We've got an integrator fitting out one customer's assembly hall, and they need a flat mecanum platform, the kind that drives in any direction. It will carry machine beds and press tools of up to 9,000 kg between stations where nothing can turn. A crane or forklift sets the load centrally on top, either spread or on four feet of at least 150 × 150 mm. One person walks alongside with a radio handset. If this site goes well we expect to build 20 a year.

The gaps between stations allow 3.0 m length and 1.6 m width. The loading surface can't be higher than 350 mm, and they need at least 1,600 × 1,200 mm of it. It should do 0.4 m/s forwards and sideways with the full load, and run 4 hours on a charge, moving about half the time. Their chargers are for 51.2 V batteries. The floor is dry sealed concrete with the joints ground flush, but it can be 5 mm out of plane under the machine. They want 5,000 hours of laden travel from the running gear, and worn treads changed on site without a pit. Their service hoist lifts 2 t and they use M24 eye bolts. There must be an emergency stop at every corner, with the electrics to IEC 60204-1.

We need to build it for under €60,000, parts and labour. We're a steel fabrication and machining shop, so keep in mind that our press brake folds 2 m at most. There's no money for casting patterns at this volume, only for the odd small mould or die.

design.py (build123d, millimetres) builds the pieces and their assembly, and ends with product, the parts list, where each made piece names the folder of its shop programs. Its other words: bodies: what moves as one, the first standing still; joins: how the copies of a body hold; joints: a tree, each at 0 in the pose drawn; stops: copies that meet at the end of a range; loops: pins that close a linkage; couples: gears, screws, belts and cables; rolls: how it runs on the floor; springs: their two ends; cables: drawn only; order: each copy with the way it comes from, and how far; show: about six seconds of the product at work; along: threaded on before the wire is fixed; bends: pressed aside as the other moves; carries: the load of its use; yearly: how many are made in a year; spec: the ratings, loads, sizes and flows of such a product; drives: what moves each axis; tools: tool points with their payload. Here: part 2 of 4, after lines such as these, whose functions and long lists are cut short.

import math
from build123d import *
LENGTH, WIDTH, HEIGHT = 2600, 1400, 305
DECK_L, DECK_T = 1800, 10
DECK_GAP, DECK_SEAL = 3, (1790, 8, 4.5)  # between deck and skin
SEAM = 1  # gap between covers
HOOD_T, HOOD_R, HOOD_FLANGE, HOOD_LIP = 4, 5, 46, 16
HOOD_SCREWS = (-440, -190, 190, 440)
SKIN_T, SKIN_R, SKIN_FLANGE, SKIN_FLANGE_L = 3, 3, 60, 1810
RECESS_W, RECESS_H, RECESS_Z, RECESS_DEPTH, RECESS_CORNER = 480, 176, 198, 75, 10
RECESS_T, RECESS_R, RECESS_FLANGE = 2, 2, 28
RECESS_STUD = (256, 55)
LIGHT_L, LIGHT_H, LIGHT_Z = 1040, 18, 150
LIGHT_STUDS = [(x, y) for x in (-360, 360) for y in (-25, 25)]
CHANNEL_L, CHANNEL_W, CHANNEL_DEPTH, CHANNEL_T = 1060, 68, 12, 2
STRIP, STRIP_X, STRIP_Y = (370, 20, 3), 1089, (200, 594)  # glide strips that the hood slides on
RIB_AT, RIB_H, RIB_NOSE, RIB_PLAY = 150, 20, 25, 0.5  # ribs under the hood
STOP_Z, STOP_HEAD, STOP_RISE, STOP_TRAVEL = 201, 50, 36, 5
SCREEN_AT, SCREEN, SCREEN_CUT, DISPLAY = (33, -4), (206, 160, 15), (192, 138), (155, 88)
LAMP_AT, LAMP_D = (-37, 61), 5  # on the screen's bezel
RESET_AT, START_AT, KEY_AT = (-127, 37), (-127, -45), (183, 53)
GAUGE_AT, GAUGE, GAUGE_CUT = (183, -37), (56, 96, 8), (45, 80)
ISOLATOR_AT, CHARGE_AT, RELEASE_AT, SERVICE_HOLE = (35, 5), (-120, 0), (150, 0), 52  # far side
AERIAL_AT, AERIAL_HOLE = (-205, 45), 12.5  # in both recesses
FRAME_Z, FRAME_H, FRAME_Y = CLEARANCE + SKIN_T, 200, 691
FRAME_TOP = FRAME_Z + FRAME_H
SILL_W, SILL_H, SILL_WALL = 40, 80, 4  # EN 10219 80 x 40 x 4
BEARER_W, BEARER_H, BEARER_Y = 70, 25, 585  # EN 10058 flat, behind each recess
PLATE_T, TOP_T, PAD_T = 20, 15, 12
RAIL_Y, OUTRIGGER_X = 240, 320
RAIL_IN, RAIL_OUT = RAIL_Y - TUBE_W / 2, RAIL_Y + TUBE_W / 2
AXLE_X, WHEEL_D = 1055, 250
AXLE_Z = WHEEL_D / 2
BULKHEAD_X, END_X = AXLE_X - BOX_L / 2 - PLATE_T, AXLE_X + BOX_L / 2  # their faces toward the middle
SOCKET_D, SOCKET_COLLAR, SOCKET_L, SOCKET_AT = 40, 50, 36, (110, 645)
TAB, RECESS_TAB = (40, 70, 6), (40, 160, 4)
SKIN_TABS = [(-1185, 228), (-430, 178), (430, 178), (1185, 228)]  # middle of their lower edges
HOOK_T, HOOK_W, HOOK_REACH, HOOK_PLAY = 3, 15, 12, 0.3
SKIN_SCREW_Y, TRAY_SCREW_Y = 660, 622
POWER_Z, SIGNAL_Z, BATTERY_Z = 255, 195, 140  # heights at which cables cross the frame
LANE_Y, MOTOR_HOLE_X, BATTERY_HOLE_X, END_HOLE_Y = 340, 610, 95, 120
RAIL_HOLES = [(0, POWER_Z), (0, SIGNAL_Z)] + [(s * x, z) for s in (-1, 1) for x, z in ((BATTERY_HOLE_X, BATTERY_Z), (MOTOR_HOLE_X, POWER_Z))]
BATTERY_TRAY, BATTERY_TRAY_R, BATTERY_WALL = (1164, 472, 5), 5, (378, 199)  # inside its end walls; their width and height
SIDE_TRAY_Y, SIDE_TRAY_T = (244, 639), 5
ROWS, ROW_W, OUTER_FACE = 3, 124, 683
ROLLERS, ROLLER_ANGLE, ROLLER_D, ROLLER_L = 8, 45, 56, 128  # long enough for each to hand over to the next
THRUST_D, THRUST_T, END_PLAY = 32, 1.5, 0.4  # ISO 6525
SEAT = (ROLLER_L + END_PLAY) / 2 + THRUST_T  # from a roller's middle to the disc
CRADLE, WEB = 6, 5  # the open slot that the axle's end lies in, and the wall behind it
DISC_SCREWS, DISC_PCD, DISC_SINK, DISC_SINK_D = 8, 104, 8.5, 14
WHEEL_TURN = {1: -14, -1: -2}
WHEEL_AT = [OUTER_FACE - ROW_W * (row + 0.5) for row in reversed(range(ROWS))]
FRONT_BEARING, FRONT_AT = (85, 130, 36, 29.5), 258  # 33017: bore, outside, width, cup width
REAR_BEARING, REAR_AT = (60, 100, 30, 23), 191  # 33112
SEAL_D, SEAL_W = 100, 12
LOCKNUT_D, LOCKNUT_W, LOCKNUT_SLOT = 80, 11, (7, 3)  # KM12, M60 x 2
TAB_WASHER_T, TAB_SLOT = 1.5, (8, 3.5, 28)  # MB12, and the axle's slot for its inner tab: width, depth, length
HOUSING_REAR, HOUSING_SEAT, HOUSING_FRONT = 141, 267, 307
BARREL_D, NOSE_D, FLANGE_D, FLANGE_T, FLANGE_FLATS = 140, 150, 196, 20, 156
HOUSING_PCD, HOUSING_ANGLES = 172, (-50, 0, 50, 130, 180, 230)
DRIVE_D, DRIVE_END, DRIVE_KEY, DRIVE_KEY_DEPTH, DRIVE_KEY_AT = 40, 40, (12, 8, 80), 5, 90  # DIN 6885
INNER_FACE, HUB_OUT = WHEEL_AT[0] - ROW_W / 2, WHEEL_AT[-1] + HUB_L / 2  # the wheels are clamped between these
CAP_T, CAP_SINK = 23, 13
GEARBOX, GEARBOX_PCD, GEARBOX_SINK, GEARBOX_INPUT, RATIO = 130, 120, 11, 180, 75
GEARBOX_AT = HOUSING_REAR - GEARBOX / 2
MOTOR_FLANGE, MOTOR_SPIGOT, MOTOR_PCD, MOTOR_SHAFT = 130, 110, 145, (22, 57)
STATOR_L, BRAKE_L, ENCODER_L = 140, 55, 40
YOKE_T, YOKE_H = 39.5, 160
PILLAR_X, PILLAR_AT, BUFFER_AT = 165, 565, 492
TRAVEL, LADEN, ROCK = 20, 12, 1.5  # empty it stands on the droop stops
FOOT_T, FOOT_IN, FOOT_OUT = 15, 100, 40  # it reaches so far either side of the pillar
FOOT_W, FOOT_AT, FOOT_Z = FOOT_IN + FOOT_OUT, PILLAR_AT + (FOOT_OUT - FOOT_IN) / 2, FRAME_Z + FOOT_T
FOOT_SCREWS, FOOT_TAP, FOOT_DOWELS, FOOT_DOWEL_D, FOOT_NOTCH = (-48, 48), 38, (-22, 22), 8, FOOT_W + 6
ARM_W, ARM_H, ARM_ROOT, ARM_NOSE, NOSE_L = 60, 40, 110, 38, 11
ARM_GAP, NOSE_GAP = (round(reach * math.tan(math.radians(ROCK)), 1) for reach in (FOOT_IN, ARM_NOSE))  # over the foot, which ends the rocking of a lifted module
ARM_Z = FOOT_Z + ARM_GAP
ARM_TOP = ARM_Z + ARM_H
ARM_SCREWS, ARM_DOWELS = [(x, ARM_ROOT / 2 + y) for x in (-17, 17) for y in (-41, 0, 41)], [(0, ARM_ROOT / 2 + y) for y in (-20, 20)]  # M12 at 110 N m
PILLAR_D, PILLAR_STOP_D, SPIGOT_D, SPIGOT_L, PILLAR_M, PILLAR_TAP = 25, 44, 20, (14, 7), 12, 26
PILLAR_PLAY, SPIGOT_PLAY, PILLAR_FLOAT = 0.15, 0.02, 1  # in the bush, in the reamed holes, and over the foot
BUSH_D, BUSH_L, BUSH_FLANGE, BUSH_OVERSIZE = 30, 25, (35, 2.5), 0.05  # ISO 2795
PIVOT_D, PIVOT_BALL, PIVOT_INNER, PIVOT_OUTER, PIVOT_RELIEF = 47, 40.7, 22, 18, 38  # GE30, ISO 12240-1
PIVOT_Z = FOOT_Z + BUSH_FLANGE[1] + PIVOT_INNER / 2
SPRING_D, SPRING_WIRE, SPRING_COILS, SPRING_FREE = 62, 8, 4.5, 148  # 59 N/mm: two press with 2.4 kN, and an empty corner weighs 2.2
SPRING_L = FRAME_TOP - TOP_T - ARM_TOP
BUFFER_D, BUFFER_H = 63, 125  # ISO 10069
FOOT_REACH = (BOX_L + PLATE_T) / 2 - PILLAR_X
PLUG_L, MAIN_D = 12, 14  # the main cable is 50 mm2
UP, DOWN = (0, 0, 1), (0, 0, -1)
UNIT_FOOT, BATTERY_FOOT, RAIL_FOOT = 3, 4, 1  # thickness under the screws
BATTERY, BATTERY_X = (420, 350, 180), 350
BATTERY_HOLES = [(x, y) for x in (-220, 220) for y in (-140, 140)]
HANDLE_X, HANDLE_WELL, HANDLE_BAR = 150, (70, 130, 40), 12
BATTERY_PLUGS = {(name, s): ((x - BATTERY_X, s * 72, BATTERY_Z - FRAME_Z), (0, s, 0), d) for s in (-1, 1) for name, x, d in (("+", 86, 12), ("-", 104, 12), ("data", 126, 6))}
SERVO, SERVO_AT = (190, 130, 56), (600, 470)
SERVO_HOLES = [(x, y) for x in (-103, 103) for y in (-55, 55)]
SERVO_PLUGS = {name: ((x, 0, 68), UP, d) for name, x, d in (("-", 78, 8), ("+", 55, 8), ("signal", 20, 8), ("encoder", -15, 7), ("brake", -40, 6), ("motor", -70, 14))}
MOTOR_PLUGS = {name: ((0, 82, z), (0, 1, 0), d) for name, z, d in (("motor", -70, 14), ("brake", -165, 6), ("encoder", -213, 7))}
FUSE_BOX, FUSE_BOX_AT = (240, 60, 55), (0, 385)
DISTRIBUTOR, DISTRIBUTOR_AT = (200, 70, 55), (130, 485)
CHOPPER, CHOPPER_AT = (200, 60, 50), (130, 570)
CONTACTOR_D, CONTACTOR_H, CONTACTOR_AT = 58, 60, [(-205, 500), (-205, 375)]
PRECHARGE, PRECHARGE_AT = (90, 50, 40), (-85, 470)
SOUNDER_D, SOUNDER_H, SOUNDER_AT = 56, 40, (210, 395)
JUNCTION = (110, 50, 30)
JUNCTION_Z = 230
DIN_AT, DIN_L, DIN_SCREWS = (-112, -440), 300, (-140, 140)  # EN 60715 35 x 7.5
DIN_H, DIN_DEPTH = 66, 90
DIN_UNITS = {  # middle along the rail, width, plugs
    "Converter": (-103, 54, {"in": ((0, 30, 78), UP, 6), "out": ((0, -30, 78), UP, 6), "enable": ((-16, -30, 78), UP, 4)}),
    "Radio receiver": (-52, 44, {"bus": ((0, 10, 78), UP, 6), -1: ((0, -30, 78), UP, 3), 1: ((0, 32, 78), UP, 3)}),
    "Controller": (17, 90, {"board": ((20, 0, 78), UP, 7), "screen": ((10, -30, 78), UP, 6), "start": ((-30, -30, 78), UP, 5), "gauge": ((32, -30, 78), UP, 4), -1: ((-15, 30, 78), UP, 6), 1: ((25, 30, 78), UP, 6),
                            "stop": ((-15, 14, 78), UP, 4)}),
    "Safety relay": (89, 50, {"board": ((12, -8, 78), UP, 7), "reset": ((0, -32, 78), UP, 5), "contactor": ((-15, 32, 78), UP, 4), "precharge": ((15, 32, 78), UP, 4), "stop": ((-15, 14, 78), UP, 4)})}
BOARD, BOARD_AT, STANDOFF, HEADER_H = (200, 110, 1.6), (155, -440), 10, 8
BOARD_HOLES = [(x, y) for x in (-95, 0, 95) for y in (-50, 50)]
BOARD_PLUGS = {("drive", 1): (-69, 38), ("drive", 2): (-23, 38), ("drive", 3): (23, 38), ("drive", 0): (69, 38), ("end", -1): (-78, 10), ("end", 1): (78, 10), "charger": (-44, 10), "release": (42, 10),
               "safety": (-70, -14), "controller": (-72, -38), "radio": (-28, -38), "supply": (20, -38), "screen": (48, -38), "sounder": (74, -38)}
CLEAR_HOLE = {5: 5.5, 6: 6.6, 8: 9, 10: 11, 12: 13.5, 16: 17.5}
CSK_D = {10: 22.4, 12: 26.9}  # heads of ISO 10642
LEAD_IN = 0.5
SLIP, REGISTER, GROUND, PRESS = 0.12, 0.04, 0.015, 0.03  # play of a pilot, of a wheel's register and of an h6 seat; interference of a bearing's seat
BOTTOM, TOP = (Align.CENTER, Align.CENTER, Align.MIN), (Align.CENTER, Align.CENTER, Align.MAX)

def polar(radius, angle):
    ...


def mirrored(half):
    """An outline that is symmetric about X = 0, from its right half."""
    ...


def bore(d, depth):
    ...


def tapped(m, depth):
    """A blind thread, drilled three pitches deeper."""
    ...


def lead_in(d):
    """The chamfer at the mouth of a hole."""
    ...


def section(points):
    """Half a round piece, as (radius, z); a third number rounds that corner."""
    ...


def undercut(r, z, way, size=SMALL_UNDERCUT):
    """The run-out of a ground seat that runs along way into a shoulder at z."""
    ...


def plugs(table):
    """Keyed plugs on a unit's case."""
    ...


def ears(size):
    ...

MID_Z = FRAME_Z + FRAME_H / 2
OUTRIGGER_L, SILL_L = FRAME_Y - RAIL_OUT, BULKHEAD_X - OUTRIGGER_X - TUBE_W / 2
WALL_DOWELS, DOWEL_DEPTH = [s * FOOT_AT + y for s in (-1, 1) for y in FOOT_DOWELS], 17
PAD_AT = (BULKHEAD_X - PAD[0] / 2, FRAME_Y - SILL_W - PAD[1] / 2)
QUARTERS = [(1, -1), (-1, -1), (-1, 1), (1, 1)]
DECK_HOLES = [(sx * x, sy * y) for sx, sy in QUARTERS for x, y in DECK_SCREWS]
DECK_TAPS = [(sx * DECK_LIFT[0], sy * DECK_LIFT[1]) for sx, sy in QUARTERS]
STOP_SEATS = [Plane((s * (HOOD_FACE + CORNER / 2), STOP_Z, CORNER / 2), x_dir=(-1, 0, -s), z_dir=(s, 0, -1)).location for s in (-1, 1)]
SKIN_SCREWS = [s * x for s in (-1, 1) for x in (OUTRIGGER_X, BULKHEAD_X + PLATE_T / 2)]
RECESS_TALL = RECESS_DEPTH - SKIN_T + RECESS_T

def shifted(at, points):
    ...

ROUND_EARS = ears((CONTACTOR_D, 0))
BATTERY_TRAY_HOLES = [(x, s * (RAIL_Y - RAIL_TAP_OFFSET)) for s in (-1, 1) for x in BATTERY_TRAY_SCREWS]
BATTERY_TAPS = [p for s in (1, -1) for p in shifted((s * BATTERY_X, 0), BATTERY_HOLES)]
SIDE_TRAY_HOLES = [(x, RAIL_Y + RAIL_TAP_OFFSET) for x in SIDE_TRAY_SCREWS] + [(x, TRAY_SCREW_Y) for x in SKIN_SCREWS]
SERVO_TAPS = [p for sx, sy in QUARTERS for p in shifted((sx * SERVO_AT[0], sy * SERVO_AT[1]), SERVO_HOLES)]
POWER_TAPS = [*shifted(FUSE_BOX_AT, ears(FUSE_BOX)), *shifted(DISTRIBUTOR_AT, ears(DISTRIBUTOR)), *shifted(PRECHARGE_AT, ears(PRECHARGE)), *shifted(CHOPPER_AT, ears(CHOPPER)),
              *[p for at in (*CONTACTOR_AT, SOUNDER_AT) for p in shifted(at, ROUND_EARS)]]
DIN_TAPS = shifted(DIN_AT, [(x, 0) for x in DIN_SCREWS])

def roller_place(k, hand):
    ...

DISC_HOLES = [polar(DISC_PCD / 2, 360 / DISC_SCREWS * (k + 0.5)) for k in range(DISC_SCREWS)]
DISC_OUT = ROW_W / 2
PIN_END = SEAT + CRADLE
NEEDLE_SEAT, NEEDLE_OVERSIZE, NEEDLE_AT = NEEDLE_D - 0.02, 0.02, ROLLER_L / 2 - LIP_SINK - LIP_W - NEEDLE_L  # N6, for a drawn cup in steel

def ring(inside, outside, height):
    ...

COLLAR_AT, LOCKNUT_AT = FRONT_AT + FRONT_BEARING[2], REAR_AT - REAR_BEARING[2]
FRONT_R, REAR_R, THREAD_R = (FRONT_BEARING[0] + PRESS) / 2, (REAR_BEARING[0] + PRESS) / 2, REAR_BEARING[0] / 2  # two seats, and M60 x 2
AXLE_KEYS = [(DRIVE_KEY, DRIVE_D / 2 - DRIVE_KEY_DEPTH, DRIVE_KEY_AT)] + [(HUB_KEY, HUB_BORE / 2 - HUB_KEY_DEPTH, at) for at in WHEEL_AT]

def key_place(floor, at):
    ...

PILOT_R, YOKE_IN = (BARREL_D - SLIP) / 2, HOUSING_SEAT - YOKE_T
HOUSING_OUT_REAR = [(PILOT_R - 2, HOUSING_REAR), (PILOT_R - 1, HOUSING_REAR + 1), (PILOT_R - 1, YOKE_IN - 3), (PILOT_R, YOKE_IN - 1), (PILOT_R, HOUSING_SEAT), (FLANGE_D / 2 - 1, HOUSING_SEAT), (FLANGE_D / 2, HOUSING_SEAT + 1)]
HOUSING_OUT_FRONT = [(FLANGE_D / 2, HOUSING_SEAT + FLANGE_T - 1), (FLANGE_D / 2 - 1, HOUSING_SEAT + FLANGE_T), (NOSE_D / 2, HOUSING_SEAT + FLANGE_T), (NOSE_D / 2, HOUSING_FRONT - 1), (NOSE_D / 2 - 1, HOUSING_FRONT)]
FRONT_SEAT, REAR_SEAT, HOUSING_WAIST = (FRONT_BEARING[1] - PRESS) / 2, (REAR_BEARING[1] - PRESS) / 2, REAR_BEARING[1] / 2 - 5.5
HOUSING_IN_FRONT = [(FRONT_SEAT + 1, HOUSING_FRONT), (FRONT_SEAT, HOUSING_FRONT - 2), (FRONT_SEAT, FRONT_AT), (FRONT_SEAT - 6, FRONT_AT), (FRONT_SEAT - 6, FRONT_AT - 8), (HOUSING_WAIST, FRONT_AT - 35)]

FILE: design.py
HOUSING_IN_REAR = [(HOUSING_WAIST, REAR_AT), (REAR_SEAT, REAR_AT), (REAR_SEAT, HOUSING_REAR + 2), (REAR_SEAT + 1, HOUSING_REAR)]
HOUSING_HOLES = [polar(HOUSING_PCD / 2, a) for a in HOUSING_ANGLES]
GEARBOX_HOLES = [polar(GEARBOX_PCD / 2, 45 + 90 * k) for k in range(4)]
GEARBOX_TAP = 24


def make_bearing_housing():
    with BuildPart() as housing:
        revolve(section([*HOUSING_OUT_REAR, *HOUSING_OUT_FRONT, *HOUSING_IN_FRONT, *HOUSING_IN_REAR]), axis=Axis.Z)
        Box(2 * FLANGE_D, FLANGE_FLATS, HOUSING_FRONT, align=BOTTOM, mode=Mode.INTERSECT)  # flats, for ground clearance
        with Locations(*[(x, y, HOUSING_SEAT + FLANGE_T) for x, y in HOUSING_HOLES]):
            bore(CLEAR_HOLE[12], FLANGE_T)
        with Locations(*[Plane((x, y, HOUSING_REAR), z_dir=DOWN) for x, y in GEARBOX_HOLES]):
            tapped(10, GEARBOX_TAP)
    return housing.part


ARM_Y = ARM_Z - AXLE_Z
YOKE_OUTLINE = mirrored([(75, -YOKE_H / 2), (PILLAR_X + ARM_W / 2, ARM_Y), (PILLAR_X + ARM_W / 2, ARM_Y + ARM_ROOT), (PILLAR_X - ARM_W / 2, ARM_Y + ARM_ROOT), (90, YOKE_H / 2)])
YOKE_SCREWS, YOKE_DOWELS = ([p for s in (-1, 1) for p in shifted((s * PILLAR_X, ARM_Y), points)] for points in (ARM_SCREWS, ARM_DOWELS))
DOWEL_D, DOWEL_SEAT = 10, 10 - PRESS


def make_module_plate():
    """It is thick, because the overhung wheels twist it."""
    with BuildPart() as plate:
        with BuildSketch():
            Polygon(*YOKE_OUTLINE, align=None)
            Circle(BARREL_D / 2, mode=Mode.SUBTRACT)
            for points, d in ((HOUSING_HOLES, 12), (YOKE_SCREWS, CLEAR_HOLE[12]), (YOKE_DOWELS, DOWEL_SEAT)):
                with Locations(*points):
                    Circle(d / 2, mode=Mode.SUBTRACT)
        extrude(amount=YOKE_T)
        with Locations((0, 0, YOKE_T)):
            lead_in(BARREL_D)
    return plate.part


ARM_PILLAR, ARM_BUFFER, ARM_TAP, BUFFER_TAP = PILLAR_AT - HOUSING_SEAT, BUFFER_AT - HOUSING_SEAT, 29, 22
ARM_L, ARM_SEAT, ARM_STEP, NOSE_DROP = ARM_PILLAR + ARM_NOSE, ARM_BUFFER - 45, 2, ARM_GAP - NOSE_GAP
ARM_BACK = [(ARM_SEAT, ARM_H + ARM_STEP), (80, ARM_H + 12), (38, ARM_ROOT)]
ARM_OUTLINE = [(0, 0), (ARM_L - NOSE_L, 0), (ARM_L - NOSE_L, -NOSE_DROP), (ARM_L, -NOSE_DROP), (ARM_L, ARM_H), (ARM_SEAT, ARM_H), *ARM_BACK, (0, ARM_ROOT)]
PIVOT_SEAT, PIVOT_DEPTH = PIVOT_D - PRESS, PIVOT_Z + PIVOT_OUTER / 2 - ARM_Z


def make_yoke_arm():
    """X runs outward from the module plate, Z is up. The pivot is pressed in from below, against a shoulder."""
    with BuildPart() as arm:
        with BuildSketch(Plane.XZ):
            Polygon(*ARM_OUTLINE, align=None)
        extrude(amount=ARM_W / 2, both=True)
        with Locations(Plane((ARM_PILLAR, 0, 0), z_dir=DOWN)):
            bore(PIVOT_RELIEF, ARM_H)
            bore(PIVOT_SEAT, PIVOT_DEPTH)
            lead_in(PIVOT_SEAT)
        with Locations((ARM_BUFFER, 0, ARM_H)):
            tapped(12, BUFFER_TAP)
        with Locations(*[Plane((0, y, z), z_dir=(-1, 0, 0)) for y, z in ARM_SCREWS]):
            tapped(12, ARM_TAP)
        with Locations(*[Plane((0, y, z), z_dir=(-1, 0, 0)) for y, z in ARM_DOWELS]):
            bore(DOWEL_D, DOWEL_DEPTH)
    return arm.part


PILLAR_R, SPIGOT_R = (PILLAR_D - PILLAR_PLAY) / 2, (SPIGOT_D - SPIGOT_PLAY) / 2
PILLAR_L, PILLAR_STOP = FRAME_TOP - TOP_T - FOOT_Z, ARM_TOP + TRAVEL - FOOT_Z
PILLAR_LOW, PILLAR_HIGH = -SPIGOT_L[0], PILLAR_L + SPIGOT_L[1]
PILLAR_LOWER = [(SPIGOT_R - 1, PILLAR_LOW), (SPIGOT_R, PILLAR_LOW + 2), *undercut(SPIGOT_R, PILLAR_FLOAT, 1), (PILLAR_R - 1, PILLAR_FLOAT), (PILLAR_R, PILLAR_FLOAT + 2),
                *undercut(PILLAR_R, PILLAR_STOP, 1), (PILLAR_STOP_D / 2, PILLAR_STOP)]
PILLAR_UPPER = [(SPIGOT_R - 1, PILLAR_HIGH), (SPIGOT_R, PILLAR_HIGH - 1), *undercut(SPIGOT_R, PILLAR_L, -1), (PILLAR_STOP_D / 2, PILLAR_L)]


def make_guide_pillar():
    """A screw at 70 N m draws its thick upper part against the wheel box top; that part also guides the spring and is the bump stop."""
    with BuildPart() as pillar:
        revolve(section([(0, PILLAR_LOW), *PILLAR_LOWER, *PILLAR_UPPER[::-1], (0, PILLAR_HIGH)]), axis=Axis.Z)
        with Locations((0, 0, PILLAR_HIGH)):
            tapped(PILLAR_M, PILLAR_TAP)
    return pillar.part


FOOT_SCREW_HOLES, FOOT_DOWEL_HOLES = ([(FOOT_REACH, FOOT_AT - PILLAR_AT + y) for y in row] for row in (FOOT_SCREWS, FOOT_DOWELS))


def make_pillar_foot():
    """Holds the pillar's lower end, and stops the module's droop and rocking. X points to the wall, Y outward; it is turned over for the other side.

    Its screws are long enough to take up the springs' preload, and to let it off again.
    """
    wall = FOOT_REACH + PLATE_T / 2
    with BuildPart() as foot:
        with BuildSketch() as outline:
            Polygon((-ARM_W / 2, FOOT_OUT), (-ARM_W / 2, -20), (0, -FOOT_IN), (wall, -FOOT_IN), (wall, FOOT_OUT), align=None)
            fillet(outline.vertices(), 3)
            for points, d in (([(0, 0)], SPIGOT_D), (FOOT_SCREW_HOLES, CLEAR_HOLE[10]), (FOOT_DOWEL_HOLES, FOOT_DOWEL_D)):
                with Locations(*points):
                    Circle(d / 2, mode=Mode.SUBTRACT)
        extrude(amount=FOOT_T / 2, both=True)
        with Locations(*[Plane((0, 0, s * FOOT_T / 2), z_dir=(0, 0, s)) for s in (-1, 1)]):
            lead_in(SPIGOT_D)
    return foot.part


def make_coil_spring():
    return ring(SPRING_D - 2 * SPRING_WIRE, SPRING_D, SPRING_L)


def make_buffer():
    with BuildPart() as buffer:
        Cylinder(BUFFER_D / 2, BUFFER_H, align=BOTTOM)
        fillet(buffer.edges().group_by(Axis.Z)[-1], 3)
        Cylinder(6, 18, align=TOP)
    return buffer.part


def make_guide_bush():
    inner, outer, (flange, thick) = PILLAR_D / 2, (BUSH_D + BUSH_OVERSIZE) / 2, BUSH_FLANGE
    with BuildPart() as bush:
        revolve(section([(inner, 0), (flange / 2, 0), (flange / 2, thick), (outer, thick), (outer, BUSH_L - LEAD_IN), (outer - LEAD_IN, BUSH_L), (inner, BUSH_L)]), axis=Axis.Z)
    return bush.part


def make_pivot_inner_ring():
    with BuildPart() as inner:
        Sphere(PIVOT_BALL / 2)
        Cylinder(PIVOT_D / 2, PIVOT_INNER, mode=Mode.INTERSECT)
        Cylinder(BUSH_D / 2, PIVOT_INNER, mode=Mode.SUBTRACT)
    return inner.part


def make_pivot_outer_ring():
    with BuildPart() as outer:
        Cylinder(PIVOT_D / 2, PIVOT_OUTER)
        chamfer(outer.edges().filter_by(GeomType.CIRCLE), 0.6)
        Sphere(PIVOT_BALL / 2 + 0.03, mode=Mode.SUBTRACT)
    return outer.part


def raceway(size, z):
    """Radius of a taper roller bearing's outer raceway, z from the cup's back."""
    inside, outside, _, cup = size
    return outside / 2 - 0.1 * (outside - inside) / 2 - (cup - z) * math.tan(math.radians(14))


def bearing_cup(size):
    _, outside, _, wide = size
    with BuildPart() as cup:
        revolve(section([(raceway(size, 0), 0), (outside / 2 - 1.2, 0), (outside / 2, 1.2), (outside / 2, wide), (raceway(size, wide), wide)]), axis=Axis.Z)
    return cup.part


def bearing_cone(size):
    inside, outside, wide, cup = size
    roller, middle = 0.21 * (outside - inside), cup / 2 + 1.5
    circle = raceway(size, middle) - 0.03 - roller / 2 / math.cos(math.radians(14))
    with BuildPart() as cone:
        revolve(section([(inside / 2, 0.5), (circle - roller / 2 - 1.5, 0.5), (circle - roller / 2 + 3.5, wide - 4), (circle + 1.5, wide - 4), (circle + 1.5, wide), (inside / 2 + 1.2, wide), (inside / 2, wide - 1.2)]), axis=Axis.Z)
        with PolarLocations(circle, 24), Locations(Pos(0, 0, middle) * Rot(0, 14, 0)):
            Cylinder(roller / 2, cup - 4)
    return cone.part


def make_front_cup():
    return bearing_cup(FRONT_BEARING)


def make_front_cone():
    return bearing_cone(FRONT_BEARING)


def make_rear_cup():
    return bearing_cup(REAR_BEARING)


def make_rear_cone():
    return bearing_cone(REAR_BEARING)


def make_shaft_seal():
    inner, outer = SEAL_D / 2, FRONT_BEARING[1] / 2
    with BuildPart() as seal:
        revolve(section([(outer - 2.5, 0), (outer, 0), (outer, SEAL_W), (inner + 2, SEAL_W), (inner, 4), (inner + 1, 2), (inner + 4, 3), (inner + 4.5, SEAL_W - 2.5), (outer - 2.5, SEAL_W - 2.5)]), axis=Axis.Z)
    return seal.part


def make_lock_nut():
    """It is set with an axial socket through the housing's open end."""
    wide, deep = LOCKNUT_SLOT
    with BuildPart() as nut:
        revolve(section([(THREAD_R, 0), (LOCKNUT_D / 2, 0), (LOCKNUT_D / 2, LOCKNUT_W - 2), (LOCKNUT_D / 2 - 3.5, LOCKNUT_W), (THREAD_R, LOCKNUT_W)]), axis=Axis.Z)
        with PolarLocations(LOCKNUT_D / 2, 4):
            Box(2 * deep, wide, 2 * LOCKNUT_W, mode=Mode.SUBTRACT)
    return nut.part


def make_tab_washer():
    (wide, deep), rim = LOCKNUT_SLOT, LOCKNUT_D / 2 - LOCKNUT_SLOT[1] - 0.5
    with BuildPart() as washer:
        with BuildSketch():
            Circle(rim)
            with PolarLocations(rim, 16, 360 / 17, 360 * 16 / 17):
                Rectangle(13, wide - 0.5)
            Circle(THREAD_R + 0.1, mode=Mode.SUBTRACT)
            with Locations((THREAD_R, 0)):
                Rectangle(2 * TAB_SLOT[1] - 2, TAB_SLOT[0] - 0.3)
            with Locations((rim, 0)):
                Rectangle(2 * deep - 1, wide - 0.5)
        extrude(amount=-TAB_WASHER_T)
        with Locations((rim + deep - 0.5, 0, 0)):
            Box(TAB_WASHER_T, wide - 0.5, 6, align=(Align.MAX, Align.CENTER, Align.MAX))
    return washer.part


def parallel_key(size):
    with BuildPart() as key:
        with BuildSketch():
            SlotOverall(size[2], size[0])
        extrude(amount=size[1])
    return key.part


MOTOR_HOLES = [polar(MOTOR_PCD / 2, 45 + 90 * k) for k in range(4)]


def make_gearbox_case():
    """The output's axis is Z, the input comes along X. It is changed with its module lowered out of the frame."""
    with BuildPart() as case:
        Box(GEARBOX, GEARBOX, GEARBOX)
        chamfer(case.edges().filter_by(Axis.Z), 10)
        with Locations((0, 0, GEARBOX / 2)):
            Cylinder(REAR_SEAT - 0.03, 4, align=BOTTOM)
        with Locations(Plane.YZ.offset(GEARBOX / 2)):
            Cylinder(54, GEARBOX_INPUT - GEARBOX / 2, align=BOTTOM)  # planetary stage
        with BuildSketch(Plane.YZ.offset(GEARBOX_INPUT)):
            RectangleRounded(MOTOR_FLANGE, MOTOR_FLANGE, 10)
        extrude(amount=-36)
        Cylinder(50, 96, mode=Mode.SUBTRACT)
        Cylinder(28.05, 2 * GEARBOX, mode=Mode.SUBTRACT)
        with Locations(*GEARBOX_HOLES):
            Cylinder(CLEAR_HOLE[10] / 2, GEARBOX, mode=Mode.SUBTRACT)
        with Locations(*[Plane((x, y, -GEARBOX / 2), z_dir=DOWN) for x, y in GEARBOX_HOLES]):
            bore(17.5, GEARBOX_SINK)
        with Locations(Plane.YZ.offset(GEARBOX_INPUT)):
            bore(MOTOR_SPIGOT + 0.04, 6)
            bore(46, 66)
            bore(26.1, GEARBOX_INPUT)
            with Locations(*MOTOR_HOLES):
                bore(8, 22)
    return case.part


def make_gearbox_output():
    with BuildPart() as output:
        half = GEARBOX / 2
        revolve(section([(DRIVE_D / 2, -half), (28, -half), (28, -47.8), (40, -47.8), (40, -26), (48, -26), (48, -12.5), (32, -8.5), (28, -8.5), (28, 42), (40, 42), (40, 47.8), (28, 47.8),
                         (28, half + 4), (DRIVE_D / 2 + 1, half + 4), (DRIVE_D / 2, half + 3)]), axis=Axis.Z)
        Box(DRIVE_D / 2 + 3.3, DRIVE_KEY[0] + 0.04, 2 * GEARBOX, align=(Align.MIN, Align.CENTER, Align.CENTER), mode=Mode.SUBTRACT)
    return output.part


def make_gearbox_input():
    """Clamping hub and pinion, with the motor's face at z = 0."""
    tip, floor = GEARBOX_INPUT - 32, MOTOR_SHAFT[1] + 0.1
    with BuildPart() as hub:
        revolve(section([(MOTOR_SHAFT[0] / 2, 12), (21, 12), (21, 65.8), (13, 65.8), (13, tip - 22), (11.5, tip - 22), (11.5, tip - 14), (8, tip), (0, tip), (0, floor), (MOTOR_SHAFT[0] / 2, floor)]), axis=Axis.Z)
        Box(13.8, 6.04, floor, align=(Align.MIN, Align.CENTER, Align.MIN), mode=Mode.SUBTRACT)
    return hub.part


def motor_section(z):
    with BuildSketch(Plane.XY.offset(z)) as outline:
        RegularPolygon(62, 8, major_radius=False, rotation=22.5)
    return outline.sketch


def make_motor_stator():
    """The shaft points along +Z from the flange; the plugs are on +Y."""
    with BuildPart() as stator:
        with BuildSketch():
            RectangleRounded(MOTOR_FLANGE, MOTOR_FLANGE, 10)
            with Locations(*MOTOR_HOLES):
                Circle(CLEAR_HOLE[8] / 2, mode=Mode.SUBTRACT)
        extrude(amount=-12)
        extrude(motor_section(0), amount=-STATOR_L)
        Cylinder(MOTOR_SPIGOT / 2, 5, align=BOTTOM)
        with Locations((0, 0, -22)):
            bore(72, STATOR_L - 40)
        Cylinder(12.55, 2 * STATOR_L, mode=Mode.SUBTRACT)
        with Locations((0, 66, MOTOR_PLUGS["motor"][0][2])):
            Box(32, 8, 32)
        plugs({0: MOTOR_PLUGS["motor"]})
    return stator.part


def make_motor_rotor():
    with BuildPart() as rotor:
        shaft, long = MOTOR_SHAFT[0] / 2, MOTOR_SHAFT[1]
        brake, code = -STATOR_L - 12, -STATOR_L - BRAKE_L - 15
        revolve(section([(0, long), (shaft - 1, long), (shaft, long - 1), (shaft, 6), (12.5, 6), (12.5, -22.2), (35, -22.2), (35, 18.2 - STATOR_L), (12.5, 18.2 - STATOR_L), (12.5, brake),
                         (42, brake), (42, brake - 6), (9.5, brake - 6), (9.5, code), (24, code), (24, code - 2), (0, code - 2)]), axis=Axis.Z)
        with Locations((0, 0, 14)):
            Box(13.5, 6, 40, align=(Align.MIN, Align.CENTER, Align.MIN))  # key
    return rotor.part


def make_motor_brake():
    with BuildPart() as brake:
        extrude(motor_section(-STATOR_L), amount=-BRAKE_L)
        with Locations((0, 0, -STATOR_L)):
            bore(88, 18.3)
            bore(22, BRAKE_L)
        with Locations((0, 66, MOTOR_PLUGS["brake"][0][2])):
            Box(20, 8, 20)
        plugs({0: MOTOR_PLUGS["brake"]})
    return brake.part


def make_motor_encoder():
    with BuildPart() as encoder:
        with Locations((0, 0, -STATOR_L - BRAKE_L)):
            Cylinder(52, ENCODER_L, align=TOP)
            fillet(encoder.edges().group_by(Axis.Z)[0], 6)
            bore(60, 24)
        with Locations((0, 58, MOTOR_PLUGS["encoder"][0][2])):
            Box(22, 24, 22)
        plugs({0: MOTOR_PLUGS["encoder"]})
    return encoder.part


# ---------------------------------------------------------------- electric units
def case_on_foot(size, holes, m=5, foot=UNIT_FOOT):
    Box(*size, align=BOTTOM)
    Box(2 * max(x for x, _ in holes) + 14, size[1], foot, align=BOTTOM)
    with Locations(*[(x, y, foot) for x, y in holes]):
        bore(CLEAR_HOLE[m], foot)


def cased_unit(size, table, holes):
    with BuildPart() as unit:
        case_on_foot(size, holes)
        chamfer(unit.edges().group_by(Axis.Z)[-1], 2)
        plugs(table)
    return unit.part


def make_battery():
    with BuildPart() as battery:
        case_on_foot(BATTERY, BATTERY_HOLES, 6, BATTERY_FOOT)
        chamfer(battery.edges().group_by(Axis.Z)[-1], 3)
        with Locations((-BATTERY[0] / 2, 0, BATTERY_Z - FRAME_Z)):
            Box(68, 120, 40, align=(Align.MAX, Align.CENTER, Align.CENTER))  # terminal box
        with Locations(*[(s * HANDLE_X, 0, BATTERY[2]) for s in (-1, 1)]):  # sunk handles, for two people or a sling
            Box(*HANDLE_WELL, align=TOP, mode=Mode.SUBTRACT)
            with Locations((0, 0, -HANDLE_BAR / 2 - 1)):
                Cylinder(HANDLE_BAR / 2, HANDLE_WELL[1] + 2, rotation=(90, 0, 0))
        plugs(BATTERY_PLUGS)
    return battery.part


def make_servo_drive():
    with BuildPart() as drive:
        case_on_foot(SERVO, SERVO_HOLES)
        with Locations((0, -42, SERVO[2]), (0, 42, SERVO[2])), GridLocations(1, 9, 1, 4):
            Box(SERVO[0] - 20, 5, 16, mode=Mode.SUBTRACT)  # cooling ribs
        plugs(SERVO_PLUGS)
    return drive.part


def round_unit(d, height, table):
    with BuildPart() as unit:
        Cylinder(d / 2, height, align=BOTTOM)
        fillet(unit.edges().group_by(Axis.Z)[-1], 2)
        with BuildSketch():
            SlotOverall(CONTACTOR_D + 34, 22)
            with Locations(*ROUND_EARS):
                Circle(CLEAR_HOLE[5] / 2, mode=Mode.SUBTRACT)
        extrude(amount=UNIT_FOOT)
        plugs(table)
    return unit.part


def make_din_rail():
    with BuildPart() as rail:
        with BuildSketch(Plane.YZ):
            Polygon(*mirrored([(13.5, 0), (13.5, 6.5), (17.5, 6.5), (17.5, 7.5), (12.5, 7.5), (12.5, 1)]), align=None)
        extrude(amount=DIN_L / 2, both=True)
        with Locations(*[(x, 0, RAIL_FOOT) for x in DIN_SCREWS]):
            bore(CLEAR_HOLE[5], RAIL_FOOT)
    return rail.part

def din_unit(name):
    _, width, table = DIN_UNITS[name]
    with BuildPart() as unit:
        with BuildSketch(Plane.YZ):
            Polygon(*mirrored([(17.5, 7.5), (17.5, 6.5), (15, 6.5), (15, 3), (DIN_DEPTH / 2, 3), (DIN_DEPTH / 2, DIN_H - 3), (DIN_DEPTH / 2 - 3, DIN_H)]), align=None)
        extrude(amount=width / 2, both=True)
        plugs(table)
    return unit.part


def make_interface_board():
    with BuildPart() as board:
        with BuildSketch():
            RectangleRounded(*BOARD[:2], 3)
            with Locations(*BOARD_HOLES):
                Circle(1.6, mode=Mode.SUBTRACT)
        extrude(amount=BOARD[2])
    return board.part


AERIAL_STUD = 14


def make_aerial():
    with BuildPart() as aerial:
        Cylinder(24, 13, align=BOTTOM)
        fillet(aerial.edges().group_by(Axis.Z)[-1], 6)
        Cylinder(6, AERIAL_STUD, align=TOP)
    return aerial.part


LED_STRIP = (1020, 12, 3)


def make_led_strip():
    with BuildPart() as strip:
        Box(*LED_STRIP, align=TOP)
    return strip.part


# ---------------------------------------------------------------- panel devices: the panel's front is z = 0
BARREL_L, BLOCK_DEPTH, BUTTON_TRAVEL = 16, 47, 4


def panel_barrel(d=22, long=BARREL_L):
    Cylinder(d / 2, long, align=TOP)
    with Locations((0, d / 2, -long)):
        Box(3.1, 4.2, 8, mode=Mode.SUBTRACT)  # keys the contact block


def panel_nut(panel, d=22):
    with BuildPart() as nut:
        with BuildSketch(Plane.XY.offset(-panel)):
            Circle(d / 2 + 4)
            with PolarLocations(d / 2 + 4, 8):
                Circle(1.2, mode=Mode.SUBTRACT)
            Circle(d / 2, mode=Mode.SUBTRACT)
        extrude(amount=-6)
    return nut.part


def make_contact_block():
    with BuildPart() as block:
        with Locations((0, 0, 4 - BARREL_L)):
            Box(30, 30, 10, align=TOP)
            bore(22, 4)
            with Locations((0, 11, -0.1)):
                Box(3, 4, 5, align=TOP)
        with Locations((0, 0, -BLOCK_DEPTH)), GridLocations(10, 1, 2, 1):
            Box(9.7, 38, BLOCK_DEPTH - BARREL_L - 5, align=BOTTOM)
        with Locations((0, 0, -BLOCK_DEPTH)), GridLocations(10, 28, 2, 2):
            Cylinder(3.2, 5, mode=Mode.SUBTRACT)  # terminal screws
    return block.part


def make_stop_body():
    with BuildPart() as body:
        Cylinder(20, 14, align=BOTTOM)
        fillet(body.edges().group_by(Axis.Z)[-1], 2)
        panel_barrel()
        with Locations((0, 0, 14)):
            bore(18.3, 7 + STOP_TRAVEL)
    return body.part


def make_stop_head():
    rim = STOP_HEAD / 2
    with BuildPart() as head:
        with BuildSketch(Plane.XZ):
            with BuildLine():
                Polyline((0, STOP_RISE), (0, 7), (9, 7), (9, 20), (rim - 4, 20), (rim, 23), (rim, 28))
                ThreePointArc((rim, 28), (rim - 10, STOP_RISE - 2.5), (6, STOP_RISE))
                Line((6, STOP_RISE), (0, STOP_RISE))
            make_face()
        revolve(axis=Axis.Z)
    return head.part


def make_reset_body():
    with BuildPart() as body:
        Cylinder(23, 20, align=BOTTOM)
        panel_barrel()
        with Locations((0, 0, 20)):
            bore(41.3, BUTTON_TRAVEL)
    return body.part


def make_reset_ring():
    with BuildPart() as bezel:
        revolve(section([(41.3 / 2, 20), (23, 20), (23, 28, 1.5), (41.3 / 2, 28)]), axis=Axis.Z)
    return bezel.part


def make_reset_button():
    with BuildPart() as button:
        with Locations((0, 0, 20)):
            Cylinder(20.5, 11, align=BOTTOM)
        fillet(button.edges().group_by(Axis.Z)[-1], 2)
    return button.part


DOUBLE_KEYS = {"start": (20, (30, 28), 27), "halt": (-21, (38, 33), 31)}  # place, size, height


def make_double_body():
    with BuildPart() as body:
        with BuildSketch():
            RectangleRounded(50, 80, 6)
        extrude(amount=26)
        chamfer(body.edges().group_by(Axis.Z)[-1], 1)
        with BuildSketch():
            RectangleRounded(54, 83, 7)
        extrude(amount=14)
        panel_barrel()
        for y, (wide, high), _ in DOUBLE_KEYS.values():
            with BuildSketch(Plane.XY.offset(26)), Locations((0, y)):
                RectangleRounded(wide + 0.3, high + 0.3, 3.15)
            extrude(amount=-6 - BUTTON_TRAVEL, mode=Mode.SUBTRACT)
    return body.part


def double_key(name):
    y, size, top = DOUBLE_KEYS[name]
    with BuildPart() as key:
        with BuildSketch(Plane.XY.offset(20)), Locations((0, y)):
            RectangleRounded(*size, 3)
        extrude(amount=top - 20)
        chamfer(key.edges().group_by(Axis.Z)[-1], 0.8)
    return key.part


def make_key_body():
    with BuildPart() as body:
        with BuildSketch():
            RectangleRounded(46, 56, 5)
        extrude(amount=3)
        Cylinder(20, 8, align=BOTTOM)
        with Locations((-16, -21, 3), (16, 21, 3)):
            Cylinder(3.5, 2, align=BOTTOM)
        panel_barrel()
        with Locations((0, 0, 8)):
            bore(35.2, 6)
    return body.part


def make_key_lock():
    with BuildPart() as lock:
        with Locations((0, 0, 2.1)):
            Cylinder(17.5, 9, align=BOTTOM)
        chamfer(lock.edges().group_by(Axis.Z)[-1], 1.5)
        with Locations((0, 0, 11)):
            Box(2.5, 12, 10, mode=Mode.SUBTRACT)
    return lock.part


INSTRUMENT_DEPTH = 42


def instrument(size, cut, window, lamp=None):
    """A bezel with a window, on a case that passes through the panel."""
    with BuildPart() as case:
        with BuildSketch():
            RectangleRounded(*size[:2], 3)
        extrude(amount=size[2])
        chamfer(case.edges().group_by(Axis.Z)[-1], 1.5)
        Box(cut[0] - 1, cut[1] - 1, INSTRUMENT_DEPTH, align=TOP)
        with Locations((0, 0, size[2])):
            Box(*window, 2, align=TOP, mode=Mode.SUBTRACT)
        add(instrument_glass(size, window), mode=Mode.SUBTRACT)
        if lamp:
            add(lamp, mode=Mode.SUBTRACT)
    return case.part


def make_screen_lamp():
    with BuildPart() as lamp:
        with Locations((*LAMP_AT, SCREEN[2] - 3)):
            Cylinder(LAMP_D / 2, 3.5, align=BOTTOM)
            Cylinder(LAMP_D / 2 + 1.5, 1.5, align=BOTTOM)  # its rim lies under the bezel
    return lamp.part


def instrument_glass(size, window):
    with BuildPart() as glass:
        with Locations((0, 0, size[2] - 2)):
            Box(window[0] + 4, window[1] + 4, 1.4, align=BOTTOM)  # its rim lies under the bezel
    return glass.part


def instrument_clamp(cut):
    with BuildPart() as clamp:
        with BuildSketch(Plane.XY.offset(-RECESS_T)):
            Rectangle(cut[0] + 9, cut[1] + 9)
            Rectangle(cut[0] - 1, cut[1] - 1, mode=Mode.SUBTRACT)
        extrude(amount=-10)
    return clamp.part


GAUGE_BAR = (8, 66)
SERVICE_DEPTH = 50
SERVICE_BACK = -SERVICE_DEPTH - PLUG_L
ISOLATOR_PLUGS = {"in": ((-10, 11, SERVICE_BACK), DOWN, MAIN_D), "out": ((10, 11, SERVICE_BACK), DOWN, MAIN_D), "aux": ((0, -14, SERVICE_BACK), DOWN, 5)}
CHARGE_PLUGS = {"in": ((0, 10, SERVICE_BACK), DOWN, 12), "pilot": ((12, -12, SERVICE_BACK), DOWN, 5)}
RELEASE_PLUGS = {"in": ((0, 0, -BARREL_L - PLUG_L), DOWN, 5)}


def service_body(table, well):
    with BuildPart() as body:
        with BuildSketch():
            RectangleRounded(72, 72, 8)
        extrude(amount=6)
        Cylinder(29, 22, align=BOTTOM)
        panel_barrel(SERVICE_HOLE - 2, SERVICE_DEPTH)
        with Locations((0, 0, 22)):
            bore(well, 16)
        plugs(table)
    return body.part


def make_release_socket():
    with BuildPart() as body:
        Cylinder(15, 12, align=BOTTOM)
        chamfer(body.edges().group_by(Axis.Z)[-1], 1)
        panel_barrel()
        with Locations((0, 0, 12)):
            bore(18, 14)
        plugs(RELEASE_PLUGS)
    return body.part


def make_isolator_knob():
    with BuildPart() as knob:
        with Locations((0, 0, 6.1)):
            Cylinder(22, 20, align=BOTTOM)
        with BuildSketch(Plane.XY.offset(26)):
            SlotOverall(62, 14, rotation=90)
        extrude(amount=18)
    return knob.part


# ---------------------------------------------------------------- standard parts
CAP_HEADS = {3: (5.5, 2.5), 5: (8.5, 4), 6: (10, 5), 8: (13, 6), 10: (16, 8), 12: (18, 10), 16: (24, 14)}  # head, key


def hex_socket(top, key, depth):
    with BuildSketch(Plane.XY.offset(top)) as socket:
        RegularPolygon(key / 2, 6, major_radius=False)
    extrude(socket.sketch, amount=-depth, mode=Mode.SUBTRACT)


def screw(m, long, head, key, depth):
    tip = min(0.6, 0.12 * m)
    with BuildPart() as part:
        revolve(section([(0, -long), (m / 2 - tip, -long), (m / 2, tip - long), *head, (0, head[-1][1])]), axis=Axis.Z)
        hex_socket(head[-1][1], key, depth)
    return part.part


def cap_screw(m, long):
    head, key = CAP_HEADS[m]
    return screw(m, long, [(m / 2, 0), (head / 2, 0), (head / 2, 0.9 * m), (head / 2 - 0.09 * m, m)], key, 0.55 * m)


def button_screw(m, long):
    """ISO 7380-1"""
    return screw(m, long, [(m * r, m * z) for r, z in ((0.5, 0), (0.875, 0), (0.875, 0.08), (0.79, 0.22), (0.35, 0.55))], {8: 5, 10: 6}[m], 0.32 * m)


def flange_screw(long):
    """ISO 7380-2 M6"""
    return screw(6, long, [(3, 0), (6.8, 0), (6.8, 1.2), (5, 1.2), (3.9, 2.5), (2.5, 3.3)], 4, 2.1)


def countersunk_screw(m, long):
    return screw(m, long, [(m / 2, (m - CSK_D[m]) / 2), (CSK_D[m] / 2, 0)], {10: 6, 12: 8}[m], 0.36 * m)


def set_screw(m, long):
    return screw(m, long, [(m / 2, 0)], m / 2, 0.33 * m)


def flange_nut(m, flats, height, flange):
    """DIN 6923"""
    with BuildPart() as nut:
        with BuildSketch():
            RegularPolygon(flats / 2, 6, major_radius=False)
        extrude(amount=height)
        Cone(0.475 * flats + 1.732 * height, 0.475 * flats, height, align=BOTTOM, mode=Mode.INTERSECT)
        revolve(section([(0, 0), (flange / 2, 0), (flange / 2, 0.15 * m), (flats / 2 - 0.5, 0.3 * m), (0, 0.3 * m)]), axis=Axis.Z)
        Cylinder(m / 2, height, align=BOTTOM, mode=Mode.SUBTRACT)
    return nut.part


def make_weld_stud():
    with BuildPart() as stud:
        revolve(section([(0, 0), (3.75, 0), (3.75, 1), (3, 1), (3, 15.4), (2.4, 16), (0, 16)]), axis=Axis.Z)
    return stud.part


def dowel(d):
    with BuildPart() as pin:
        Cylinder(d / 2, 30, align=BOTTOM)
        chamfer(pin.edges().filter_by(GeomType.CIRCLE), d / 10)
    return pin.part


def make_standoff():
    with BuildPart() as standoff:
        with BuildSketch():
            RegularPolygon(2.75, 6, major_radius=False)
        extrude(amount=STANDOFF)
        Cylinder(1.5, SIDE_TRAY_T, align=TOP)
        with Locations((0, 0, STANDOFF)):
            bore(3, 7)
    return standoff.part


# ---------------------------------------------------------------- where the copies stand
def frame_at(origin, x, z):
    return Plane(origin, x_dir=x, z_dir=z).location


def on(places, *offsets):
    return [place * (offset if isinstance(offset, Location) else Pos(*offset)) for place in places for offset in offsets]


FLIP = Rot(180, 0, 0)
SIDES = [Location(), Rot(0, 0, 180)]  # a piece, and its twin half a turn round the machine's middle
HANDS = [sx * sy for sx, sy in QUARTERS]  # the rollers on the floor form a diamond
MODULES = [frame_at((sx * AXLE_X, 0, AXLE_Z), (-sy, 0, 0), (0, sy, 0)) for sx, sy in QUARTERS]  # Z outward along the axle, Y up
AXLES = [module * Rot(0, 0, WHEEL_TURN[hand]) for module, hand in zip(MODULES, HANDS)]
WHEELS = on(AXLES, *[(0, 0, at) for at in WHEEL_AT])
WHEEL_HANDS = [hand for hand in HANDS for _ in range(ROWS)]
OTHER_DISC = Rot(0, 0, 360 / ROLLERS) * FLIP
ROLLER_PLACES = [wheel * roller_place(k, hand) for wheel, hand in zip(WHEELS, WHEEL_HANDS) for k in range(ROLLERS)]
ROLLER_ENDS = on(ROLLER_PLACES, Location(), FLIP)
GEARBOXES = [module * Pos(0, 0, GEARBOX_AT) * Rot(0, 0, 90 - 90 * hand) for module, hand in zip(MODULES, HANDS)]
MOTORS = [module * frame_at((hand * GEARBOX_INPUT, 0, GEARBOX_AT), (0, 0, hand), (-hand, 0, 0)) for module, hand in zip(MODULES, HANDS)]
ARMS = on(MODULES, *[frame_at((s * PILLAR_X, ARM_Y, HOUSING_SEAT), UP, (0, 1, 0)) for s in (-1, 1)])
PILLARS = on(ARMS, (ARM_PILLAR, 0, FOOT_Z - ARM_Z))
PIVOTS = on(ARMS, (ARM_PILLAR, 0, PIVOT_Z - ARM_Z))
FEET = on(MODULES, *[frame_at((s * PILLAR_X, FOOT_Z - FOOT_T / 2 - AXLE_Z, PILLAR_AT), (s, 0, 0), (0, -s, 0)) for s in (-1, 1)])
TOPS = [Pos(sx * AXLE_X, 0, FRAME_TOP - TOP_T) * Rot(0, 0, 90 - 90 * sy) for sx, sy in QUARTERS]
HOODS = on(SIDES, frame_at((LENGTH / 2, 0, 0), (0, -1, 0), (-1, 0, 0)))
SKINS = on(SIDES, frame_at((0, -WIDTH / 2, 0), (-1, 0, 0), (0, 1, 0)))
RECESSES = on(SIDES, frame_at((0, RECESS_DEPTH + RECESS_T - WIDTH / 2, RECESS_Z), (1, 0, 0), (0, -1, 0)))
LIGHTS = on(HOODS, (0, LIGHT_Z, HOOD_T))
STOPS = on(HOODS, *STOP_SEATS)
RESET, START, KEY, SCREEN_PLACE, GAUGE_PLACE = on(RECESSES[:1], *[(*at, RECESS_T) for at in (RESET_AT, START_AT, KEY_AT, SCREEN_AT, GAUGE_AT)])
ISOLATOR, CHARGE, RELEASE = on(RECESSES[1:], *[(*at, RECESS_T) for at in (ISOLATOR_AT, CHARGE_AT, RELEASE_AT)])
AERIALS = on(RECESSES, (*AERIAL_AT, RECESS_T))
RECESS_STUDS = on(RECESSES, *[Pos(sx * RECESS_STUD[0], sy * RECESS_STUD[1], RECESS_TALL - RECESS_T) * FLIP for sx, sy in QUARTERS])
BATTERIES = on(SIDES, (BATTERY_X, 0, FRAME_Z))
SERVOS = [Pos(sx * SERVO_AT[0], sy * SERVO_AT[1], FRAME_Z) * Rot(0, 0, 90 + 90 * sx) for sx, sy in QUARTERS]
JUNCTIONS = on(SIDES, frame_at((END_X, 0, JUNCTION_Z), (0, -1, 0), (-1, 0, 0)))
BOARD_PLACE = Pos(*BOARD_AT, FRAME_Z + STANDOFF)
ACROSS, ALONG = Rot(90, 0, 0), Rot(0, 90, 0)


def on_tray(*points, above=0):
    return [Pos(x, y, FRAME_Z + above) for x, y in points]


def from_below(points, under):
    return [Pos(x, y, FRAME_Z - under) * FLIP for x, y in points]


def in_plan(places):
    return [(place.position.X, place.position.Y) for place in places]


PLACES = {
    "Main rail": on(SIDES, (0, RAIL_Y, MID_Z)),
    "Centre member": [Pos(0, 0, MID_Z) * Rot(0, 0, 90)],
    "Outrigger": [Pos(sx * OUTRIGGER_X, sy * RAIL_OUT, MID_Z) * Rot(0, 0, 90 * sy) for sx, sy in QUARTERS],
    "Bulkhead": on(SIDES, frame_at((BULKHEAD_X, 0, FRAME_Z), (0, 1, 0), (1, 0, 0))),
    "End plate": on(SIDES, frame_at((END_X, 0, FRAME_Z), (0, 1, 0), (1, 0, 0))),
    "Horn": on(MODULES, (0, FRAME_Z - AXLE_Z, RAIL_IN)),
    "Wheel box top": TOPS,
    "Sill": [Pos(sx * (BULKHEAD_X - SILL_L / 2), sy * (FRAME_Y - SILL_W / 2), FRAME_TOP - SILL_H / 2) for sx, sy in QUARTERS],
    "Deck bearer": on(SIDES, (0, -BEARER_Y, FRAME_TOP - BEARER_H / 2)),
    "Deck pad": [frame_at((sx * PAD_AT[0], sy * PAD_AT[1], FRAME_TOP - PAD_T * (sx == sy)), (sx, 0, 0), (0, 0, sx * sy)) for sx, sy in QUARTERS],
    "Lifting socket": [Pos(sx * (AXLE_X + SOCKET_AT[0]), sy * SOCKET_AT[1], FRAME_TOP) for sx, sy in QUARTERS],
    "Skin tab": on(SKINS, *[(x, z, SKIN_T) for x, z in SKIN_TABS]),
    "Recess tab": on(RECESSES, *[side * Pos(RECESS_STUD[0], 0, RECESS_TALL - RECESS_T - RECESS_TAB[2] / 2) for side in SIDES]),
    "Long conduit": on(SIDES, *[Pos(x, RAIL_Y, z) * ACROSS for x, z in RAIL_HOLES]) + [Pos(sx * OUTRIGGER_X, sy * LANE_Y, z) * ALONG for sx, sy in QUARTERS for z in (POWER_Z, SIGNAL_Z)],
    "Short conduit": on(SIDES, *[Pos(x + PLATE_T / 2, y, POWER_Z) * ALONG for x, y in ((BULKHEAD_X, 0), (END_X, -END_HOLE_Y), (END_X, END_HOLE_Y))]),
    "Hood strip": [Pos(sx * STRIP_X, sy * y, FRAME_TOP) for sx, sy in QUARTERS for y in STRIP_Y],
    "Centre deck": [Pos(0, 0, FRAME_TOP)],
    "Deck screw": [Pos(x, y, FRAME_TOP + DECK_T) for x, y in DECK_HOLES],
    "Deck plug": [Pos(x, y, FRAME_TOP + DECK_T) for x, y in DECK_TAPS],
    "Deck seal": on(SIDES, (0, (WIDTH - DECK_SEAL[1] - SEAM) / 2, FRAME_TOP - DECK_SEAL[2])),
    "End hood": HOODS,
    "Hood rib": on(HOODS, *[frame_at((s * RIB_AT + HOOD_T / 2, 0, 0), UP, (-1, 0, 0)) for s in (-1, 1)]),
    "Light channel": LIGHTS,
    "Diffuser": LIGHTS,
    "LED strip": on(LIGHTS, (0, 0, CHANNEL_DEPTH - CHANNEL_T)),
    "Light stud": on(LIGHTS, *LIGHT_STUDS),
    "Light nut": on(LIGHTS, *[(x, y, CHANNEL_T) for x, y in LIGHT_STUDS]),
    "Hood screw": from_below([(s * (END_X + PLATE_T / 2), y) for s in (1, -1) for y in HOOD_SCREWS], HOOD_T),
    "Side skin": SKINS,
    "Skin hook": on(SKINS, *[frame_at((x + HOOK_T / 2, z, SKIN_T), UP, (-1, 0, 0)) for x, z in SKIN_TABS]),
    "Skin screw": from_below([(x, s * SKIN_SCREW_Y) for s in (-1, 1) for x in SKIN_SCREWS], SKIN_T),
    "Control recess": RECESSES[:1],
    "Service recess": RECESSES[1:],
    "Recess stud": RECESS_STUDS,
    "Recess nut": on(RECESS_STUDS, (0, 0, RECESS_TAB[2])),
    "Battery tray": [Pos(0, 0, FRAME_Z - BATTERY_TRAY[2])],
    "Control tray": [Pos(0, 0, FRAME_Z - SIDE_TRAY_T)],
    "Power tray": [Pos(0, 0, FRAME_Z - SIDE_TRAY_T)],
    "Tray screw": from_below(BATTERY_TRAY_HOLES, BATTERY_TRAY[2]) + from_below([(x, s * y) for s in (-1, 1) for x, y in SIDE_TRAY_HOLES], SIDE_TRAY_T),
    "Module plate": on(MODULES, (0, 0, YOKE_IN)),
    "Yoke arm": ARMS,
    "Arm screw": on(MODULES, *[Pos(x, y, YOKE_IN) * FLIP for x, y in YOKE_SCREWS]),
    "Arm dowel": on(MODULES, *[(x, y, HOUSING_SEAT - 15) for x, y in YOKE_DOWELS]),
    "Pivot outer ring": PIVOTS,
    "Pivot inner ring": PIVOTS,
    "Guide bush": PILLARS,
    "Buffer": on(ARMS, (ARM_BUFFER, 0, ARM_H)),
    "Coil spring": on(ARMS, (ARM_PILLAR, 0, ARM_H)),
    "Guide pillar": PILLARS,
    "Pillar screw": on(PILLARS, (0, 0, PILLAR_L + TOP_T)),
    "Pillar foot": FEET,
    "Foot dowel": on_tray(*in_plan(on(FEET, *FOOT_DOWEL_HOLES))),
    "Foot screw": from_below(in_plan(on(FEET, *FOOT_SCREW_HOLES)), 0),
    "Bearing housing": MODULES,
    "Housing screw": on(MODULES, *[(x, y, HOUSING_SEAT + FLANGE_T) for x, y in HOUSING_HOLES]),
    "Front bearing cup": on(MODULES, (0, 0, FRONT_AT)),
    "Front bearing cone": on(AXLES, (0, 0, FRONT_AT)),
    "Rear bearing cup": on(MODULES, Pos(0, 0, REAR_AT) * FLIP),
    "Rear bearing cone": on(AXLES, Pos(0, 0, REAR_AT) * FLIP),
    "Shaft seal": on(MODULES, (0, 0, HOUSING_FRONT - SEAL_W)),
    "Wheel axle": AXLES,
    "Tab washer": on(AXLES, (0, 0, LOCKNUT_AT)),
    "Lock nut": on(AXLES, (0, 0, LOCKNUT_AT - TAB_WASHER_T - LOCKNUT_W)),
    "Drive key": on(AXLES, key_place(*AXLE_KEYS[0][1:]).location),
    "Hub key": on(AXLES, *[key_place(floor, at).location for _, floor, at in AXLE_KEYS[1:]]),
    "End cap": on(AXLES, (0, 0, HUB_OUT)),
    "End screw": on(AXLES, (0, 0, HUB_OUT + CAP_T - CAP_SINK)),
    "Gearbox case": GEARBOXES,
    "Gearbox output": on(AXLES, (0, 0, GEARBOX_AT)),
    "Gearbox input": MOTORS,
    "Gearbox screw": on(MODULES, *[Pos(x, y, HOUSING_REAR - GEARBOX + GEARBOX_SINK) * FLIP for x, y in GEARBOX_HOLES]),
    **{name: MOTORS for name in ("Motor stator", "Motor rotor", "Motor brake", "Motor encoder")},
    "Motor screw": on(MOTORS, *[Pos(x, y, -12) * FLIP for x, y in MOTOR_HOLES]),
    "Hub": WHEELS,
    "Left disc": on([wheel for wheel, hand in zip(WHEELS, WHEEL_HANDS) if hand < 0], Location(), OTHER_DISC),
    "Right disc": on([wheel for wheel, hand in zip(WHEELS, WHEEL_HANDS) if hand > 0], Location(), OTHER_DISC),
    "Disc screw": on(on(WHEELS, Location(), FLIP), *[(x, y, DISC_OUT - DISC_SINK) for x, y in DISC_HOLES]),
    "Roller core": ROLLER_PLACES,
    "Roller tread": ROLLER_PLACES,
    "Needle bearing": on(ROLLER_ENDS, (0, 0, NEEDLE_AT)),
    "Thrust washer": on(ROLLER_ENDS, (0, 0, SEAT - THRUST_T)),
    "Roller axle": ROLLER_PLACES,
    "Roller screw": on(ROLLER_ENDS, (0, 0, PIN_END + WEB)),
    "Battery": BATTERIES,
    "Battery screw": on_tray(*BATTERY_TAPS, above=BATTERY_FOOT),
    "Servo drive": SERVOS,
    "Fuse box": on_tray(FUSE_BOX_AT),
    "Distributor": on_tray(DISTRIBUTOR_AT),
    "Contactor": on_tray(*CONTACTOR_AT),
    "Precharge unit": on_tray(PRECHARGE_AT),
    "Brake chopper": on_tray(CHOPPER_AT),
    "Sounder": on_tray(SOUNDER_AT),
    "Unit screw": on_tray(*SERVO_TAPS, *POWER_TAPS, above=UNIT_FOOT),
    "Rail screw": on_tray(*DIN_TAPS, above=RAIL_FOOT),
    "Junction box": JUNCTIONS,
    "Junction screw": on(JUNCTIONS, *[(x, y, UNIT_FOOT) for x, y in ears(JUNCTION)]),
    "DIN rail": on_tray(DIN_AT),
    **{name: on_tray((DIN_AT[0] + x, DIN_AT[1])) for name, (x, _, _) in DIN_UNITS.items()},
    "Aerial": AERIALS,
    "Aerial nut": AERIALS,
    "Interface board": [BOARD_PLACE],
    "Standoff": on_tray(*shifted(BOARD_AT, BOARD_HOLES)),
    "Board screw": on([BOARD_PLACE], *[(x, y, BOARD[2]) for x, y in BOARD_HOLES]),
    **{f"Stop {part}": STOPS for part in ("body", "head", "nut", "contacts")},
    **{f"Reset {part}": [RESET] for part in ("body", "ring", "button", "nut", "contacts")},
    **{f"Start {part}": [START] for part in ("body", "green key", "red key", "nut", "contacts")},
    **{f"Key switch {part}": [KEY] for part in ("body", "lock", "nut", "contacts")},
    **{f"Screen {part}": [SCREEN_PLACE] for part in ("case", "glass", "lamp", "clamp")},
    **{f"Gauge {part}": [GAUGE_PLACE] for part in ("case", "bar", "clamp")},
    **{f"Isolator {part}": [ISOLATOR] for part in ("body", "knob", "nut")},
    **{f"Charge socket {part}": [CHARGE] for part in ("body", "nut")},
    **{f"Release socket {part}": [RELEASE] for part in ("body", "nut")},
}


def copies(kind, part=0, parts=1):
    """The names of a piece's copies, or of one of their equal shares."""
    count = len(PLACES[kind]) // parts
    return [f"{kind}-{part * count + k + 1}" for k in range(count)]


def placed(kind, shape):
    return [place * shape for place in PLACES[kind]]


# ---------------------------------------------------------------- harness
BEND = 3.3  # bend radius, in cable diameters
DRIVE_SIGNAL_Z, TRUNK_Z = SIGNAL_Z - 8, SIGNAL_Z + 7  # one above the other in the signal holes
STOP_LANE, LIGHT_LANE = END_X + PLATE_T + 9, LENGTH / 2 - HOOD_T - 4  # between end plate and hood
TIERS = [FRAME_Z + 90 + 13 * k for k in range(8)]  # heights at which cables cross one another over the trays


def lead(colour, d, *corners, carrier=None, riding=0):
    """A cable along straight runs and round bends. On a carrier, its plug and the first of its bends ride with the motor, and the next run flexes."""
    points = [Vector(c) for c in corners]
    through = [(carrier or "frame", points[0], (points[1] - points[0]).normalized())]
    for k, (a, b, c) in enumerate(zip(points, points[1:], points[2:])):
        into, out = (b - a).normalized(), (c - b).normalized()
        reach = BEND * d * math.tan(math.radians(into.get_angle(out)) / 2)
        body = carrier if k < riding else "frame"
        through += [(body, b - into * reach, into), (body, b + out * reach, out)] if reach > 0.1 else [(body, b, out)]
    through.append(("frame", points[-1], (points[-1] - points[-2]).normalized()))
    return {"d": d, "finish": f"{colour} rubber", "through": [[body, [round(v, 2) for v in p], [round(v, 4) for v in way]] for body, p, way in through]}


def plug(place, entry):
    """The end of a cable, in its plug."""
    mouth, way, _ = entry
    return (place * Pos(Vector(mouth) - Vector(way) * 4)).position


def rise(point, z):
    return [point, (point.X, point.Y, z)]


def drop(point, z):
    return rise(point, z)[::-1]


def unit_plug(kind, table, name, copy=0):
    return plug(PLACES[kind][copy], table[name])


def din(kind, name):
    return unit_plug(kind, DIN_UNITS[kind][2], name)


def header(name):
    return (BOARD_PLACE * Pos(*BOARD_PLUGS[name], BOARD[2] + HEADER_H)).position


def behind(place, depth, x=0, y=0):
    return (place * Pos(x, y, -depth)).position


def over_the_duct(start, tier, z):
    """From the board toward -X, above the cables that enter the duct."""
    return [*rise(start, tier), (start.X, -LANE_Y, tier), (-130, -LANE_Y, tier), (-230, -LANE_Y, z)]
